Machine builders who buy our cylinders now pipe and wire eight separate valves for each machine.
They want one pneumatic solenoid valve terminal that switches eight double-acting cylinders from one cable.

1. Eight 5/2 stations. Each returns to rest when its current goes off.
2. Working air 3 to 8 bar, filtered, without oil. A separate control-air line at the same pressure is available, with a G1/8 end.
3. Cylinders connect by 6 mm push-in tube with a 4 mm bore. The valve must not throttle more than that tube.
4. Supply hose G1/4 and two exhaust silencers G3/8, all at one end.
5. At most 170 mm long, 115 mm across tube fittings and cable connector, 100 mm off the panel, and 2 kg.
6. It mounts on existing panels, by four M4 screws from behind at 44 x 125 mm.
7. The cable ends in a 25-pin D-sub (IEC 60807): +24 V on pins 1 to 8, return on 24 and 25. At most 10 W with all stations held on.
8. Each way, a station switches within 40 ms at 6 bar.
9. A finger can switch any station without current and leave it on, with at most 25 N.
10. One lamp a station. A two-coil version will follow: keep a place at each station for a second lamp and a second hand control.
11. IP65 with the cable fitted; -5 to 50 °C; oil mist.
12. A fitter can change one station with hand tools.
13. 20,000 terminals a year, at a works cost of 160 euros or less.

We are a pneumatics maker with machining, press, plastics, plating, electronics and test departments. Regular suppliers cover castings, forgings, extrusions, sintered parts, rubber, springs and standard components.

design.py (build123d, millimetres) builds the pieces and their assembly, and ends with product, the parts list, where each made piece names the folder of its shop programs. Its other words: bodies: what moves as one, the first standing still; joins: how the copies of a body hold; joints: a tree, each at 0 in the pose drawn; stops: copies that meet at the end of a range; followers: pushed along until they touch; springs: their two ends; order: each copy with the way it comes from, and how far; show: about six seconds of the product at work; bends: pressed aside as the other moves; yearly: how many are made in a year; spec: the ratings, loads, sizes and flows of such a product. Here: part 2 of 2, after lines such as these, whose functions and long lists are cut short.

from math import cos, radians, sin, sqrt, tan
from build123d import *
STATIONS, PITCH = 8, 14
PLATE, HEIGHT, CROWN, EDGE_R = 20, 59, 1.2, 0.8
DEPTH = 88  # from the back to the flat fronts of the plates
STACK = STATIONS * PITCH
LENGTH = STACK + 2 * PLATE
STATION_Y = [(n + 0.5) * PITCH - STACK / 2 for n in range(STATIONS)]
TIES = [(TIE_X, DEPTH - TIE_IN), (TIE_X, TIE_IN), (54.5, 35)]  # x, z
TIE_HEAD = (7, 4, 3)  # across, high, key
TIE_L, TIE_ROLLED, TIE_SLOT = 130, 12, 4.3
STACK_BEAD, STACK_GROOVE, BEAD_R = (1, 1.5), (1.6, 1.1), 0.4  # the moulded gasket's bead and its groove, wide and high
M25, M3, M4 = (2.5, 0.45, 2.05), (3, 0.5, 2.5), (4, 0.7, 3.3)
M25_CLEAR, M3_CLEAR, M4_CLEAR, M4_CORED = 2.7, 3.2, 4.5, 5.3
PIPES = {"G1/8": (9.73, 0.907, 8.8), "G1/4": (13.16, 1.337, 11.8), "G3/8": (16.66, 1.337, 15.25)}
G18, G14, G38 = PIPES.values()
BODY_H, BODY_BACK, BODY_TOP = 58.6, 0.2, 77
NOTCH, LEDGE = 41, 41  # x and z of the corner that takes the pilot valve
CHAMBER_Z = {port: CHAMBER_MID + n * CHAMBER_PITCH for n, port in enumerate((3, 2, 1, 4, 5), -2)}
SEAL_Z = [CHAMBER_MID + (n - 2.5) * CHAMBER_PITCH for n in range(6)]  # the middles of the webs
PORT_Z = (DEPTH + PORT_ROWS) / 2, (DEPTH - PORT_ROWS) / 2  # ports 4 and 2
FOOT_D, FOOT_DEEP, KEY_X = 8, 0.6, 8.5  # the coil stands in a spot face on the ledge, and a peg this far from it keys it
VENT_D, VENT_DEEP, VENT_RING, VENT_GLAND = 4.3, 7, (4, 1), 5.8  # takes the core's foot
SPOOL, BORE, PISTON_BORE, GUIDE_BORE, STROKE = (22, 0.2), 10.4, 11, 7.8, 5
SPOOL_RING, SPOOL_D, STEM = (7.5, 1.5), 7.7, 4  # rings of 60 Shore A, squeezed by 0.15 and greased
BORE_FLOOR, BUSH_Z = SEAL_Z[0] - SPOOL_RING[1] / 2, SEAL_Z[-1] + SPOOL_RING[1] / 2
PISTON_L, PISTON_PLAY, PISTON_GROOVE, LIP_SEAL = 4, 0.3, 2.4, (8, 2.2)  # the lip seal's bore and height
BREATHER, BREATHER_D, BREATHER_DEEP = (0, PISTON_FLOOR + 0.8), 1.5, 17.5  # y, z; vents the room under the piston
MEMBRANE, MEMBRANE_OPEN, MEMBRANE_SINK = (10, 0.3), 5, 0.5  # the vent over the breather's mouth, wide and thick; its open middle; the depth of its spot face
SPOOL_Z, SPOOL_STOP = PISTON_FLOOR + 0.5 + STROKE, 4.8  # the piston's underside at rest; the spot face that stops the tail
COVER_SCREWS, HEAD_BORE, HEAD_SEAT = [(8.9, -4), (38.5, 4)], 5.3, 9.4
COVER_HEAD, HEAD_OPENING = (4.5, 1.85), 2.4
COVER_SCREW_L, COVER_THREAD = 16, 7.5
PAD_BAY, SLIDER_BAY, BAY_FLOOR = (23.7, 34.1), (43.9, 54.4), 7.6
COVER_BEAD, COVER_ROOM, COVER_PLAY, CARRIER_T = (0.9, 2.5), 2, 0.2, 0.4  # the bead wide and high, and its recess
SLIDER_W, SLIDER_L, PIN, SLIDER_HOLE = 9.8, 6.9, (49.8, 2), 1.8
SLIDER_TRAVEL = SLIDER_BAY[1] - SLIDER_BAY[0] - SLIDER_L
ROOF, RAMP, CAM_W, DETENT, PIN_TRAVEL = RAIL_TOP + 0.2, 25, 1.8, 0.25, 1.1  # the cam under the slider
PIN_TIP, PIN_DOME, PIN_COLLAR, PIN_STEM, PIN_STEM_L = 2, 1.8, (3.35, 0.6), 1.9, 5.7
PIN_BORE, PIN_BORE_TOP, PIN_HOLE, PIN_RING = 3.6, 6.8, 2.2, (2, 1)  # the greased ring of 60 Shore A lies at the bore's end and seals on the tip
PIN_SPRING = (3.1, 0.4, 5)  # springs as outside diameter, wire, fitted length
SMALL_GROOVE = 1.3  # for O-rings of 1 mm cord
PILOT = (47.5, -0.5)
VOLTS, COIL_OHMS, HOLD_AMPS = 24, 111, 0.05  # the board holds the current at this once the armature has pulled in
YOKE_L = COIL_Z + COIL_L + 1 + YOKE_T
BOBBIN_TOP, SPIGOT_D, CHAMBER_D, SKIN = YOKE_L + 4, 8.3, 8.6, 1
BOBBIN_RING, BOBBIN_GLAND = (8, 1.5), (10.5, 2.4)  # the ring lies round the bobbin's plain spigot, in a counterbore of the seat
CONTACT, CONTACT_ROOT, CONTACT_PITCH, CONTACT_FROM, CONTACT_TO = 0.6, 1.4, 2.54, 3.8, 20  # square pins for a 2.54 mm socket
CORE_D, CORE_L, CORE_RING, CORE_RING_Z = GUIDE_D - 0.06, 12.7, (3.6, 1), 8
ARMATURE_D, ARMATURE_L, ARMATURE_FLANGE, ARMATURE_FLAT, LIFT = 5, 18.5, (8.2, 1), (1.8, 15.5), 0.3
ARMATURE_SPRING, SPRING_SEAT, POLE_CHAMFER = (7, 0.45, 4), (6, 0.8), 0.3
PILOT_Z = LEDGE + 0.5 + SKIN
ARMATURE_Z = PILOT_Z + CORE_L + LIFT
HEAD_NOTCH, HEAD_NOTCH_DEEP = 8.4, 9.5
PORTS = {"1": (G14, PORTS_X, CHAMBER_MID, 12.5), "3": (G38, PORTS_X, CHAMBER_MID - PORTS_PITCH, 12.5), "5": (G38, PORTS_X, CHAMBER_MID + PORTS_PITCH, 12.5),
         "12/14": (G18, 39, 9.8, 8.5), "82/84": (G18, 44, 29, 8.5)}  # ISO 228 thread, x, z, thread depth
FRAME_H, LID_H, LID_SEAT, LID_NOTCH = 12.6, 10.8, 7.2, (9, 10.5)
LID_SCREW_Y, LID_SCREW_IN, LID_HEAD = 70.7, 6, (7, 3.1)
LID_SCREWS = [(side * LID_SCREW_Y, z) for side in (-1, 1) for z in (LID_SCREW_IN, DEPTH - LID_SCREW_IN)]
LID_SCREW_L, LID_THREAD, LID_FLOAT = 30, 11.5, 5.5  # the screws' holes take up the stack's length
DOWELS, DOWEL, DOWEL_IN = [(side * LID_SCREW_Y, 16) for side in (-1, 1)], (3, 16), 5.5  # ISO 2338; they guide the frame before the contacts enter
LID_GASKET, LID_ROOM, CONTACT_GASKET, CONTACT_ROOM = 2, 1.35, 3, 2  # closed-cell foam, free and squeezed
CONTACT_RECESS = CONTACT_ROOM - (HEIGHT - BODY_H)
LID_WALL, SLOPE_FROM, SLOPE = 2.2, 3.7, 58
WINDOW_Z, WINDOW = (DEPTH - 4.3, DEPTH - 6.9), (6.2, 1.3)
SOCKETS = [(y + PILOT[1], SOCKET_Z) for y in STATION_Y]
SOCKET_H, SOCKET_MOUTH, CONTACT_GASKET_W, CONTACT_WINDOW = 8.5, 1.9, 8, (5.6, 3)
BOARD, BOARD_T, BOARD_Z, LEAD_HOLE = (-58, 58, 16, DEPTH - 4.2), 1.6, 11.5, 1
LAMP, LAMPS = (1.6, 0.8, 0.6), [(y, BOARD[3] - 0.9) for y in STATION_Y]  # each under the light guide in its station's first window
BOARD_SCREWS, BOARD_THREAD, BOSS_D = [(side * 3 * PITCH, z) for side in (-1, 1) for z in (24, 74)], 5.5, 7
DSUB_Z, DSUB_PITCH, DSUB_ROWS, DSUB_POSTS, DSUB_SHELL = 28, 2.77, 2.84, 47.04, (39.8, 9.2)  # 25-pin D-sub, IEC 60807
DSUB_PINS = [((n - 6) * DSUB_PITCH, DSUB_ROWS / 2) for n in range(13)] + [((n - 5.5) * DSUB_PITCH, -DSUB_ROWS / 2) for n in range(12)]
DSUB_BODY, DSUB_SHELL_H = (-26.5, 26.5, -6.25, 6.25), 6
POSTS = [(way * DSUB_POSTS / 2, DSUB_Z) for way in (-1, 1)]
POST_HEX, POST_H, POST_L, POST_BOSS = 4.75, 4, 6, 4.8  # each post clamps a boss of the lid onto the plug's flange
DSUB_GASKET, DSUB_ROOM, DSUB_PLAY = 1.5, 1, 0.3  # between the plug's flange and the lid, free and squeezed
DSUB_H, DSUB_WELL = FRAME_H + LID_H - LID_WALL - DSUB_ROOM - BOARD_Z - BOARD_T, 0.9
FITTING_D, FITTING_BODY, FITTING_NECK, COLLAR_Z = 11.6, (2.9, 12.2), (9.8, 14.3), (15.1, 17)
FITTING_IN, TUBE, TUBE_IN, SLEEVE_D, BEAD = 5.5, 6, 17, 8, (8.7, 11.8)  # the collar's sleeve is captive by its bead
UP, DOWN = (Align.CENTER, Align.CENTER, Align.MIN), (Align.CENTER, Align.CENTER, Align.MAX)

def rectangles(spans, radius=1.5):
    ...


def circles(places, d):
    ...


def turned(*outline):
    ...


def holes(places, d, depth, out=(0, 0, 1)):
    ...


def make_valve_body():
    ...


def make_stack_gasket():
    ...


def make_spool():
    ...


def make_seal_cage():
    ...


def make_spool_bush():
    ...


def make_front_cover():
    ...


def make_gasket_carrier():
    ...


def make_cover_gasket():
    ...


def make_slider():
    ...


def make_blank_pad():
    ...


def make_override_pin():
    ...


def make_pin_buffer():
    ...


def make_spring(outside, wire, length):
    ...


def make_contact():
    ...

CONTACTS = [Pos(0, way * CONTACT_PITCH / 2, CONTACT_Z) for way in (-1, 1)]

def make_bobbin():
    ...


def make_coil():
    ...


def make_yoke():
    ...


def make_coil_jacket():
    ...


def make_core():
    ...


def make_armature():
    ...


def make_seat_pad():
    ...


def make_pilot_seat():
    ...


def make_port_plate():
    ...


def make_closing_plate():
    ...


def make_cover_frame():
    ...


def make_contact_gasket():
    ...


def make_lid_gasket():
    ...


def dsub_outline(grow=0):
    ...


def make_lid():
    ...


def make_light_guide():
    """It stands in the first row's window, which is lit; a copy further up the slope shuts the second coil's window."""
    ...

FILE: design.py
def make_circuit_board():
    with BuildPart() as board:
        with BuildSketch():
            add(rectangles([BOARD], 2))
            add(circles(BOARD_SCREWS, M3_CLEAR), mode=Mode.SUBTRACT)
            leads = [(y, DSUB_Z + z) for y, z in DSUB_PINS] + [(y + way * CONTACT_PITCH / 2, z) for y, z in SOCKETS for way in (-1, 1)]
            add(circles(leads, LEAD_HOLE), mode=Mode.SUBTRACT)
        extrude(amount=BOARD_T)
    return board.part


# Bought parts
def make_o_ring(bore, cord):
    with BuildPart() as ring:
        Torus((bore + cord) / 2, cord / 2)
    return ring.part


def make_lip_seal():
    bore, rim, high = LIP_SEAL[0] / 2, PISTON_BORE / 2, LIP_SEAL[1]
    return turned((bore, 0), (rim - 0.3, 0), (rim + 0.1, high - 0.2), (rim - 0.2, high), (rim - 0.7, 1), (bore + 0.35, high), (bore, high))


def make_membrane_vent():
    with BuildPart() as vent:
        Cylinder(MEMBRANE[0] / 2, MEMBRANE[1], align=UP)
    return vent.part


def make_dowel(d, length):
    with BuildPart() as dowel:
        Cylinder(d / 2, length, align=UP)
        chamfer(dowel.edges().filter_by(GeomType.CIRCLE), 0.1 * d)
    return dowel.part


def make_lobe_screw(d, length, head_d, head_h):
    with BuildPart() as screw:
        Cylinder(head_d / 2, head_h, align=UP)
        fillet(screw.edges().group_by(Axis.Z)[-1], 0.45 * head_h)
        Cylinder(d / 2, length, align=DOWN)
        with BuildSketch(Plane.XY.offset(head_h)):
            Circle(0.48 * d)
            with PolarLocations(0.53 * d, 6):
                Circle(0.18 * d, mode=Mode.SUBTRACT)
        extrude(amount=-0.6 * head_h, mode=Mode.SUBTRACT)
    return screw.part


def make_cap_screw(d, length, head_d, head_h, key):
    with BuildPart() as screw:
        Cylinder(head_d / 2, head_h, align=UP)
        chamfer(screw.edges().group_by(Axis.Z)[-1], 0.1 * d)
        Cylinder(d / 2, length, align=DOWN)
        with BuildSketch(Plane.XY.offset(head_h)):
            RegularPolygon(key / 2, 6, major_radius=False)
        extrude(amount=-head_h / 2, mode=Mode.SUBTRACT)
    return screw.part


def make_tie_bolt():
    return make_cap_screw(M4[0], TIE_L, *TIE_HEAD)


def make_fitting_body():
    thread, body, (start, end), neck, top = G18[0] / 2, FITTING_D / 2, FITTING_BODY, FITTING_NECK[0] / 2, FITTING_NECK[1]
    stop, bead, catch = COLLAR_Z[1] - TUBE_IN, BEAD[0] / 2, BEAD[1]
    with BuildPart() as fitting:
        add(turned((0, -FITTING_IN), (thread - 0.5, -FITTING_IN), (thread, 0.5 - FITTING_IN), (thread, 1), (body - 0.5, 1), (body - 0.5, start - 0.5), (body, start),
                   (body, end - 0.6), (body - 0.6, end), (neck, end), (neck, end + 0.7), (neck - 0.3, end + 0.7), (neck - 0.3, end + 1.2), (neck, end + 1.2), (neck, top),
                   (SLEEVE_D / 2, top), (SLEEVE_D / 2, catch), (bead, catch), (bead, catch - 2), (TUBE / 2 + 0.05, catch - 2), (TUBE / 2 + 0.05, stop), (0, stop)))
        with BuildSketch(Plane.XY.offset(stop)):
            RegularPolygon(2.5, 6, major_radius=False)
        extrude(amount=-2 * FITTING_IN, mode=Mode.SUBTRACT)
    return fitting.part


def make_fitting_collar():
    bore, sleeve, rim, (under, top), bead, catch = TUBE / 2 + 0.05, SLEEVE_D / 2, FITTING_D / 2, COLLAR_Z, BEAD[0] / 2, BEAD[1]
    with BuildPart() as collar:
        add(turned((bore, catch - 1), (sleeve, catch - 1), (bead, catch), (sleeve, catch), (sleeve, under), (rim, under), (rim, top), (bore, top)))
        fillet(collar.faces().sort_by(Axis.Z)[-1].edges(), 0.6)
    return collar.part


def make_coil_socket():
    with BuildPart() as socket:
        Box(2 * CONTACT_PITCH, 2.5, SOCKET_H, align=DOWN)
        with GridLocations(CONTACT_PITCH, 0, 2, 1):
            Box(CONTACT, 0.25, 3, align=UP)
            with Locations((0, 0, -SOCKET_H)):
                Box(CONTACT, CONTACT, 6.5, align=UP, mode=Mode.SUBTRACT)
                Cone(SOCKET_MOUTH / 2, CONTACT / 4, 1.3, align=UP, mode=Mode.SUBTRACT)
    return socket.part


def make_lamp():
    with BuildPart() as lamp:
        Box(*LAMP, align=UP)
    return lamp.part


def make_dsub_plug():
    with BuildPart() as plug:
        extrude(rectangles([DSUB_BODY], 1), DSUB_H)
        extrude(Pos(0, 0, DSUB_H) * dsub_outline(), DSUB_SHELL_H)
        extrude(Pos(0, 0, DSUB_H) * dsub_outline(-0.4), DSUB_SHELL_H, mode=Mode.SUBTRACT)
        extrude(Pos(0, 0, DSUB_H) * circles(DSUB_PINS, 1), 5.3)
        extrude(circles(DSUB_PINS, 0.7), -3)
        holes([(way * DSUB_POSTS / 2, 0, DSUB_H) for way in (-1, 1)], M3[0], POST_L)
    return plug.part


def make_dsub_gasket():
    with BuildPart() as gasket:
        with BuildSketch():
            add(rectangles([DSUB_BODY], 1))
            add([dsub_outline(), circles([(way * DSUB_POSTS / 2, 0) for way in (-1, 1)], POST_BOSS)], mode=Mode.SUBTRACT)
        extrude(amount=DSUB_GASKET / 2, both=True)
    return gasket.part


def make_jack_post():
    with BuildPart() as post:
        with BuildSketch():
            RegularPolygon(POST_HEX / 2, 6, major_radius=False)
        extrude(amount=POST_H)
        Cylinder(M3[0] / 2, POST_L, align=DOWN)
        holes([(0, 0, POST_H)], M3[0], POST_H - 0.5)
    return post.part


if __name__ == "__main__":
    SLICES = [Pos(0, y, 0) for y in STATION_Y]
    AT_SPOOL, AT_PILOT, AT_ARMATURE = Pos(*SPOOL), Pos(*PILOT, PILOT_Z), Pos(*PILOT, ARMATURE_Z)
    AT_COVER, AT_PIN = Pos(0, 0, BODY_TOP), Pos(*PIN, BODY_TOP + PIN_SPRING[2])
    AT_PORTS = [Pos(0, 0, z) * Rot(0, -90, 0) for z in PORT_Z]
    AT_FRAME = Plane.YZ.offset(HEIGHT).location
    AT_BOARD, AT_LID = AT_FRAME * Pos(0, 0, BOARD_Z), AT_FRAME * Pos(0, 0, FRAME_H)

    def copies(piece, places, stations=(Pos(),)):
        return [station * place * piece for station in stations for place in places]

    assembly = Compound(children=[
        Pos(0, STACK / 2, 0) * make_port_plate(),  # Port plate-1
        Pos(0, -STACK / 2, 0) * make_closing_plate(),  # Closing plate-1
        *copies(make_dowel(*DOWEL), [AT_FRAME * Pos(*place, -DOWEL_IN) for place in DOWELS]),  # Dowel
        *copies(make_tie_bolt(), [Pos(x, HEAD_NOTCH_DEEP - LENGTH / 2, z) * Rot(90, 0, 0) for x, z in TIES]),  # Tie bolt
        *copies(make_stack_gasket(), [Pos(0, n * PITCH - STACK / 2 + STACK_GROOVE[1] / 2, 0) * Rot(90, 0, 0) for n in range(STATIONS + 1)]),  # Stack gasket
        *copies(make_valve_body(), SLICES),  # Valve body
        *copies(make_membrane_vent(), [Pos(MEMBRANE_SINK, *BREATHER) * Rot(0, -90, 0)], SLICES),  # Membrane vent
        *copies(make_spool(), [AT_SPOOL], SLICES),  # Spool
        *copies(make_o_ring(*SPOOL_RING), [AT_SPOOL * Pos(0, 0, z) for z in SEAL_Z], SLICES),  # Spool seal
        *copies(make_seal_cage(), [AT_SPOOL * Pos(0, 0, z) for z in CHAMBER_Z.values()], SLICES),  # Seal cage
        *copies(make_spool_bush(), [AT_SPOOL * Pos(0, 0, BUSH_Z)], SLICES),  # Spool bush
        *copies(make_lip_seal(), [AT_SPOOL * Pos(0, 0, SPOOL_Z + (PISTON_L - PISTON_GROOVE) / 2)], SLICES),  # Piston seal
        *copies(make_bobbin(), [AT_PILOT], SLICES),  # Bobbin
        *copies(make_contact(), [AT_PILOT * place for place in CONTACTS], SLICES),  # Contact
        *copies(make_coil(), [AT_PILOT], SLICES),  # Coil
        *copies(make_yoke(), [AT_PILOT], SLICES),  # Yoke
        *copies(make_coil_jacket(), [AT_PILOT], SLICES),  # Coil jacket
        *copies(make_o_ring(*BOBBIN_RING), [AT_PILOT * Pos(0, 0, YOKE_L + SKIN + BOBBIN_GLAND[1] / 2)], SLICES),  # Bobbin seal
        *copies(make_core(), [AT_PILOT], SLICES),  # Core
        *copies(make_o_ring(*CORE_RING), [AT_PILOT * Pos(0, 0, CORE_RING_Z)], SLICES),  # Core seal
        *copies(make_o_ring(*VENT_RING), [Pos(*PILOT, LEDGE - FOOT_DEEP - SMALL_GROOVE / 2)], SLICES),  # Vent seal
        *copies(make_armature(), [AT_ARMATURE], SLICES),  # Armature
        *copies(make_seat_pad(), [AT_ARMATURE], SLICES),  # Seat pad
        *copies(make_spring(*ARMATURE_SPRING), [AT_PILOT * Pos(0, 0, BOBBIN_TOP)], SLICES),  # Armature spring
        *copies(make_pilot_seat(), [Pos(*PILOT, BODY_TOP)], SLICES),  # Pilot seat
        *copies(make_gasket_carrier(), [AT_COVER * Pos(0, 0, COVER_ROOM / 2)], SLICES),  # Gasket carrier
        *copies(make_cover_gasket(), [AT_COVER * Pos(0, 0, COVER_ROOM / 2)], SLICES),  # Cover gasket
        *copies(make_front_cover(), [AT_COVER], SLICES),  # Front cover
        *copies(make_lobe_screw(M25[0], COVER_SCREW_L, *COVER_HEAD), [AT_COVER * Pos(*place, HEAD_SEAT) for place in COVER_SCREWS], SLICES),  # Cover screw
        *copies(make_override_pin(), [AT_PIN], SLICES),  # Override pin
        *copies(make_pin_buffer(), [AT_PIN * Pos(0, 0, -PIN_STEM_L)], SLICES),  # Pin buffer
        *copies(make_o_ring(*PIN_RING), [AT_COVER * Pos(*PIN, PIN_BORE_TOP - PIN_RING[1] / 2)], SLICES),  # Pin seal
        *copies(make_spring(*PIN_SPRING), [AT_COVER * Pos(*PIN)], SLICES),  # Pin spring
        *copies(make_slider(), [AT_COVER * Pos(PIN[0])], SLICES),  # Slider
        *copies(make_blank_pad(), [AT_COVER * Pos(sum(PAD_BAY) / 2)], SLICES),  # Blank pad
        *copies(make_fitting_body(), AT_PORTS, SLICES),  # Fitting
        *copies(make_fitting_collar(), AT_PORTS, SLICES),  # Fitting collar
        AT_FRAME * Pos(0, 0, CONTACT_RECESS - CONTACT_ROOM / 2) * make_contact_gasket(),  # Contact gasket-1
        AT_FRAME * make_cover_frame(),  # Cover frame-1
        AT_BOARD * make_circuit_board(),  # Circuit board-1
        *copies(make_coil_socket(), [AT_BOARD * Pos(*place) for place in SOCKETS]),  # Coil socket
        *copies(make_lamp(), [AT_BOARD * Pos(*place, BOARD_T) for place in LAMPS]),  # Lamp
        AT_BOARD * Pos(0, DSUB_Z, BOARD_T) * make_dsub_plug(),  # D-sub plug-1
        *copies(make_cap_screw(M3[0], 6, 5.5, 3, 2.5), [AT_BOARD * Pos(*place, BOARD_T) for place in BOARD_SCREWS]),  # Board screw
        AT_LID * Pos(0, 0, -LID_ROOM / 2) * make_lid_gasket(),  # Lid gasket-1
        AT_LID * make_lid(),  # Lid-1
        *copies(make_light_guide(), [AT_LID * Pos(0, -back, back / tan(radians(SLOPE))) for back in (0, WINDOW_Z[0] - WINDOW_Z[1])], SLICES),  # Light guide
        AT_BOARD * Pos(0, DSUB_Z, BOARD_T + DSUB_H + DSUB_ROOM / 2) * make_dsub_gasket(),  # D-sub gasket-1
        *copies(make_lobe_screw(M4[0], LID_SCREW_L, *LID_HEAD), [AT_LID * Pos(*place, LID_SEAT) for place in LID_SCREWS]),  # Lid screw
        *copies(make_jack_post(), [AT_LID * Pos(*place, LID_H - DSUB_WELL) for place in POSTS]),  # Jack post
    ])


def made(name, material, finish):
    return {name: {"folder": name.lower().replace(" ", "_"), "material": material, "finish": finish}}


def o_ring(name, size):
    return {name: {"bought": "ORING {}x{}".format(*size), "material": "rubber NBR", "finish": "black rubber"}}


def thread(size, start, end, male=True):
    return {"male": male, "d": size[0], "pitch": size[1], "from": start, "to": end}


def station(n):
    """Names of the copies in slice n: one("Spool"), and each("Spool seal", 6) where it has several."""
    return (lambda piece: f"{piece}-{n}"), (lambda piece, count=2: [f"{piece}-{(n - 1) * count + k + 1}" for k in range(count)])


def put(names, way=None, travel=20):
    return {"put": [names] if isinstance(names, str) else names, **({"from": way, "travel": travel} if way else {})}


def flow(inlet, outlet, at):
    """The way between two ports that the first slice opens with its spool at one end, for a tube of 4 mm bore."""
    mouths = {name: [x, LENGTH / 2 - 1, z] for name, (_, x, z, _) in PORTS.items()} | {name: [1 - COLLAR_Z[1], STATION_Y[0], z] for name, z in zip("42", PORT_Z)}
    return {"of": "air", "bar": 6, "in": mouths[inlet], "out": mouths[outlet], "open": {"spool 1": at}, "shut": {"spool 1": STROKE - at}, "bore": 4}


FITTING = "push-in pneumatic fitting R1/8 with sealant, 6 mm tube, round body with hexagon socket, 10 bar"
FRONT, BACK, ABOVE, BELOW, NEAR = [0, 0, 1], [0, 0, -1], [1, 0, 0], [-1, 0, 0], [0, -1, 0]
NUMBERS = range(1, STATIONS + 1)
bodies, joins, joints, stops, followers, springs, slice_steps = {"frame": ["Port plate-1"]}, [], [], [], [], [], []
for n, y in zip(NUMBERS, STATION_Y):
    one, each = station(n)
    spool, slider, pin, armature = (f"{name} {n}" for name in ("spool", "slider", "pin", "armature"))
    pin_at, pilot_at = [PIN[0], y + PIN[1]], [PILOT[0], y + PILOT[1]]
    rings, cages = each("Spool seal", 6), each("Seal cage", 5)
    bodies |= {spool: [one("Spool"), one("Piston seal")], slider: [one("Slider")], pin: [one("Override pin"), one("Pin buffer")], armature: [one("Armature"), one("Seat pad")]}
    joins += [[one("Coil jacket"), insert, "overmould"] for insert in (one("Bobbin"), one("Coil"), one("Yoke"), *each("Contact"))]
    joins += [[one("Coil"), contact, "solder"] for contact in each("Contact")] + [[guide, "Lid-1", "glue"] for guide in each("Light guide")]
    joins += [[one("Blank pad"), one("Front cover"), "snap"], [one("Slider"), one("Front cover"), "snap"], [one("Coil socket"), "Circuit board-1", "solder"],
              [one("Lamp"), "Circuit board-1", "solder"], [one("Membrane vent"), one("Valve body"), "glue"],
              [one("Coil"), one("Bobbin"), "linked"], [one("Pin buffer"), one("Override pin"), "glue"], [one("Seat pad"), one("Armature"), "overmould"],
              [one("Cover gasket"), one("Gasket carrier"), "overmould"], [one("Spool bush"), one("Valve body"), "press"], [one("Core"), one("Yoke"), "press"]]
    joints += [{"name": spool, "type": "slide", "on": "frame", "moves": spool, "at": [SPOOL[0], y + SPOOL[1], SPOOL_Z], "axis": BACK, "range": [0, STROKE],
                "holds_by": [one("Piston seal"), one("Valve body")]},  # so with the air off; in use, pilot air holds the spool at either stop
               {"name": slider, "type": "slide", "on": "frame", "moves": slider, "at": [PIN[0], y, DEPTH], "axis": BELOW, "range": [0, SLIDER_TRAVEL],
                "holds_by": [one("Override pin"), one("Slider")]},
               {"name": pin, "type": "slide", "on": "frame", "moves": pin, "at": [*pin_at, BODY_TOP], "axis": BACK, "range": [0, PIN_TRAVEL]},
               {"name": armature, "type": "slide", "on": "frame", "moves": armature, "at": [*pilot_at, ARMATURE_Z], "axis": BACK, "range": [0, LIFT]}]
    stops += [{"joint": spool, "at": 0, "between": [one("Spool"), one("Front cover")]}, {"joint": spool, "at": STROKE, "between": [one("Spool"), one("Valve body")]},
              {"joint": armature, "at": LIFT, "between": [one("Armature"), one("Core")]}, {"joint": pin, "at": 0, "between": [one("Override pin"), one("Slider")]},
              *[{"joint": slider, "at": end, "between": [one("Slider"), one("Front cover")]} for end in (0, SLIDER_TRAVEL)]]
    followers += [{"joint": pin, "between": [one("Override pin"), one("Slider")], "toward": -1},
                  {"joint": armature, "between": [one("Armature"), one("Pin buffer")], "toward": -1}]
    springs += [{"copy": one("Pin spring"), "from": ["frame", [*pin_at, BODY_TOP]], "to": [pin, [*pin_at, BODY_TOP + PIN_SPRING[2]]]},
                {"copy": one("Armature spring"), "from": ["frame", [*pilot_at, PILOT_Z + BOBBIN_TOP]], "to": [armature, [*pilot_at, PILOT_Z + BOBBIN_TOP + ARMATURE_SPRING[2]]]}]
    slice_steps[:0] = [{"group": f"slice {n}", "steps": [
        put(one("Valve body")),
        # Rings, spool, lip seal and override pin are greased for life, with NLGI 2 pneumatic grease
        *[put(name, FRONT, 65) for pair in zip(rings, cages + [one("Spool bush")]) for name in pair],
        {"group": spool, "steps": [put(one("Spool")), put(one("Piston seal"), FRONT)]}, put(f"@{spool}", FRONT, 75),
        put(one("Vent seal"), FRONT, 45),
        {"group": f"pilot {n}", "steps": [
            put(one("Bobbin")), put(each("Contact"), ABOVE), {"put": [one("Coil")], "in_place": "wound"}, put(one("Yoke"), ABOVE, 30),
            put(one("Coil jacket"), ABOVE, 30),
            put(one("Bobbin seal"), FRONT),
            {"group": f"core {n}", "steps": [put(one("Core")), put(one("Core seal"), FRONT)]}, put(f"@core {n}", FRONT, 35),
            put(one("Armature spring"), FRONT),
            {"group": armature, "steps": [put(one("Armature")), put(one("Seat pad"), FRONT, 25)]}, put(f"@{armature}", FRONT, 25),
            put(one("Pilot seat"), FRONT)]}, put(f"@pilot {n}", FRONT, 45),
        {"group": f"cover {n}", "steps": [
            put(one("Front cover")), put([one("Slider"), one("Blank pad")], FRONT), put(one("Pin seal"), BACK),
            {"group": pin, "steps": [put(one("Override pin")), put(one("Pin buffer"), BACK)]}, put(f"@{pin}", BACK), put(one("Pin spring"), BACK),
            {"group": f"gasket {n}", "steps": [put(one("Gasket carrier")), put(one("Cover gasket"), FRONT)]}, put(f"@gasket {n}", BACK)]}, put(f"@cover {n}", FRONT),
        put(each("Cover screw"), FRONT),
        put(one("Membrane vent"), BELOW),
        *[put([fitting, collar], BELOW) for fitting, collar in zip(each("Fitting"), each("Fitting collar"))],
        put(one("Stack gasket"), NEAR)]}, put(f"@slice {n}", NEAR)]

product = {
    "name": "Pneumatic valve terminal, eight 5/2 solenoid valves",
    "yearly": 20000,
    "pieces": {
        **made("Port plate", "aluminium A380", "aluminium"), **made("Closing plate", "aluminium A380", "aluminium"),
        **made("Valve body", "aluminium A380", "aluminium"), **made("Cover frame", "aluminium A380", "aluminium"),
        **made("Spool", "aluminium 6061-T6", "aluminium"), **made("Spool bush", "brass C360", "brass"), **made("Override pin", "brass C360", "nickel"),
        **made("Core", "stainless steel 430", "stainless steel"), **made("Armature", "stainless steel 430", "stainless steel"),
        **made("Front cover", "PA6-GF30", "#2b2b2e plastic"), **made("Lid", "PA6-GF30", "#2b2b2e plastic"), **made("Seal cage", "PBT-GF30", "black plastic"),
        **made("Slider", "acetal (POM)", "#1590e0 plastic"), **made("Blank pad", "acetal (POM)", "#2b2b30 plastic"), **made("Light guide", "PC", "#d8d6ce plastic"),
        **made("Bobbin", "PBT-GF30", "black plastic"), **made("Coil jacket", "PBT-GF30", "black plastic"), **made("Pilot seat", "PBT-GF30", "black plastic"),
        **made("Coil", "copper winding", "copper"), **made("Yoke", "steel DC01", "zinc steel"), **made("Contact", "brass C260", "tin"),
        # The springs are of hard-drawn wire, core and armature of the annealed solenoid grade
        **made("Pin spring", "stainless steel 304", "stainless steel"), **made("Armature spring", "stainless steel 304", "stainless steel"),
        **made("Stack gasket", "rubber NBR", "black rubber"), **made("Cover gasket", "rubber NBR", "black rubber"), **made("Seat pad", "rubber NBR", "black rubber"),
        **made("Pin buffer", "rubber NBR", "black rubber"), **made("Contact gasket", "foam", "black rubber"), **made("Lid gasket", "foam", "black rubber"),
        **made("Gasket carrier", "stainless steel 304", "stainless steel"), **made("Circuit board", "FR4", "green plastic"),
        **o_ring("Spool seal", SPOOL_RING), **o_ring("Pin seal", PIN_RING),
        **o_ring("Bobbin seal", BOBBIN_RING), **o_ring("Core seal", CORE_RING), **o_ring("Vent seal", VENT_RING),
        **made("Tie bolt", "bolt steel 23MnB4", "blackened steel"),
        "Membrane vent": {"bought": f"self-adhesive membrane vent, oil-repellent ePTFE, {MEMBRANE[0]} mm across, {MEMBRANE_OPEN} mm open, IP65 or better",
                          "material": "ePTFE and acrylic adhesive", "finish": "#e6e6e2 plastic", "grams": 0.02},
        "Lamp": {"bought": "LED 0603, yellow, for soldering to the board's face", "material": "epoxy and copper", "finish": "#e8d060 plastic", "grams": 0.002},
        "Board screw": {"bought": "ISO4762 M3x6"}, "Dowel": {"bought": "ISO2338 {}x{}".format(*DOWEL)},
        "Piston seal": {"bought": f"pneumatic piston lip seal {PISTON_BORE} x {LIP_SEAL[0]} x {LIP_SEAL[1]}, greased", "material": "rubber NBR", "finish": "black rubber"},
        "D-sub gasket": {"bought": f"flange gasket for a 25-pin D-sub, closed-cell foam, {DSUB_GASKET} mm", "material": "foam", "finish": "black rubber"},
        "Cover screw": {"bought": f"six-lobe cheese head screw ISO 14580 M2.5 x {COVER_SCREW_L} with locking patch", "material": "bolt steel 23MnB4", "finish": "zinc steel",
                        "threads": [thread(M25, [0, 0, 0], [0, 0, -COVER_SCREW_L])]},
        "Lid screw": {"bought": f"six-lobe cheese head screw ISO 14580 M4 x {LID_SCREW_L} with locking patch", "material": "bolt steel 23MnB4", "finish": "blackened steel",
                      "threads": [thread(M4, [0, 0, 0], [0, 0, -LID_SCREW_L])]},
        "Fitting": {"bought": FITTING, "material": "brass", "finish": "nickel", "grams": 9, "threads": [thread(G18, [0, 0, 1], [0, 0, -FITTING_IN])]},
        "Fitting collar": {"bought": FITTING, "material": "acetal (POM)", "finish": "#1577d0 plastic", "grams": 0.3},
        "Coil socket": {"bought": "pin header, female 1x2, 2.54 mm pitch, 8.5 mm high, 3 A", "material": "phosphor bronze and PBT", "finish": "black plastic", "grams": 0.1},
        "D-sub plug": {"bought": "D-sub 25-pin male connector, upright on the board, sealed, M3 inserts, 5 A", "material": "tinned steel and PBT", "finish": "zinc steel", "grams": 12,
                       "threads": [thread(M3, [way * DSUB_POSTS / 2, 0, DSUB_H], [way * DSUB_POSTS / 2, 0, DSUB_H - POST_L], False) for way in (-1, 1)]},
        "Jack post": {"bought": f"D-sub jack post M3, {POST_H} + {POST_L} mm", "material": "brass", "finish": "nickel", "threads": [thread(M3, [0, 0, 0], [0, 0, -POST_L])]}},
    "bodies": bodies,
    "joins": joins + [["D-sub plug-1", "Circuit board-1", "solder"], ["Dowel-1", "Closing plate-1", "press"], ["Dowel-2", "Port plate-1", "press"]],
    "spec": {
        "size": [103, LENGTH, 89], "grams": 1840, "volts": VOLTS, "watts": 7.5,
        "ip": 65,  # only with the cable's sealed plug screwed on, and silencers in ports 3, 5 and 82/84
        "mates": [["Port plate-1", f"{name} port", [x, LENGTH / 2, z], [0, 1, 0]] for size, x, z, _ in PORTS.values() for name in PIPES if PIPES[name] == size]
        + [[f"Fitting-{k + 1}", "push-in 6", [-COLLAR_Z[1], STATION_Y[0], z], BELOW] for k, z in enumerate(PORT_Z)]
        + [["Valve body-8", "G1/8 port", [0, STATION_Y[-1], z], BELOW] for z in PORT_Z],
        "loads": [{"in": copy, "bar": 8} for copy in ("Valve body-1", "Port plate-1", "Closing plate-1")] + [{"joint": "slider 1", "newtons": 25}],
        "work": [{"drive": "slider 1", "by": "finger", "out": "armature 1", "travel": LIFT, "newtons": 1.2},
                 {"drive": "spool 1", "by": "fluid", "out": "spool 1", "travel": STROKE, "newtons": 29}],
        "flows": [flow("1", "2", 0), flow("1", "4", STROKE), flow("4", "5", 0), flow("2", "3", STROKE)]},
    "joints": joints, "stops": stops, "followers": followers, "springs": springs,
    "bends": [[f"Pin buffer-{n}", f"Armature-{n}"] for n in NUMBERS],
    "order": [
        put("Port plate-1"), put(f"Stack gasket-{STATIONS + 1}", NEAR),
        *slice_steps,
        put("Closing plate-1", NEAR), put([f"Tie bolt-{n}" for n in (1, 2, 3)], NEAR, TIE_L + 15), put(["Dowel-1", "Dowel-2"], ABOVE),
        {"group": "frame", "steps": [
            put("Cover frame-1"), put("Contact gasket-1", BELOW),
            {"group": "board", "steps": [put("Circuit board-1"), put([f"Coil socket-{n}" for n in NUMBERS], BELOW), put("D-sub plug-1", ABOVE),
                                         put([f"Lamp-{n}" for n in NUMBERS], ABOVE)]}, put("@board", ABOVE),
            put([f"Board screw-{n}" for n in (1, 2, 3, 4)], ABOVE), put(["Lid gasket-1", "D-sub gasket-1"], ABOVE)]}, put("@frame", ABOVE),
        {"group": "lid", "steps": [put("Lid-1"), *[put([f"Light guide-{2 * n - row}" for n in NUMBERS], BELOW) for row in (0, 1)]]}, put("@lid", ABOVE),
        put([f"Lid screw-{n}" for n in (1, 2, 3, 4)] + ["Jack post-1", "Jack post-2"], ABOVE, 40)],
    "show": [{"move": {f"slider {n}": SLIDER_TRAVEL for n in NUMBERS[::2]}, "seconds": 1}, {"move": {f"spool {n}": STROKE for n in NUMBERS[::2]}, "seconds": 0.5},
             {"move": {f"slider {n}": 0 for n in NUMBERS[::2]}, "seconds": 1}, {"move": {f"spool {n}": 0 for n in NUMBERS[::2]}, "seconds": 0.5},
             {"light": True, "seconds": 1}, {"move": {f"spool {n}": STROKE for n in NUMBERS}, "seconds": 1}, {"move": {f"spool {n}": 0 for n in NUMBERS}, "seconds": 1}],
}
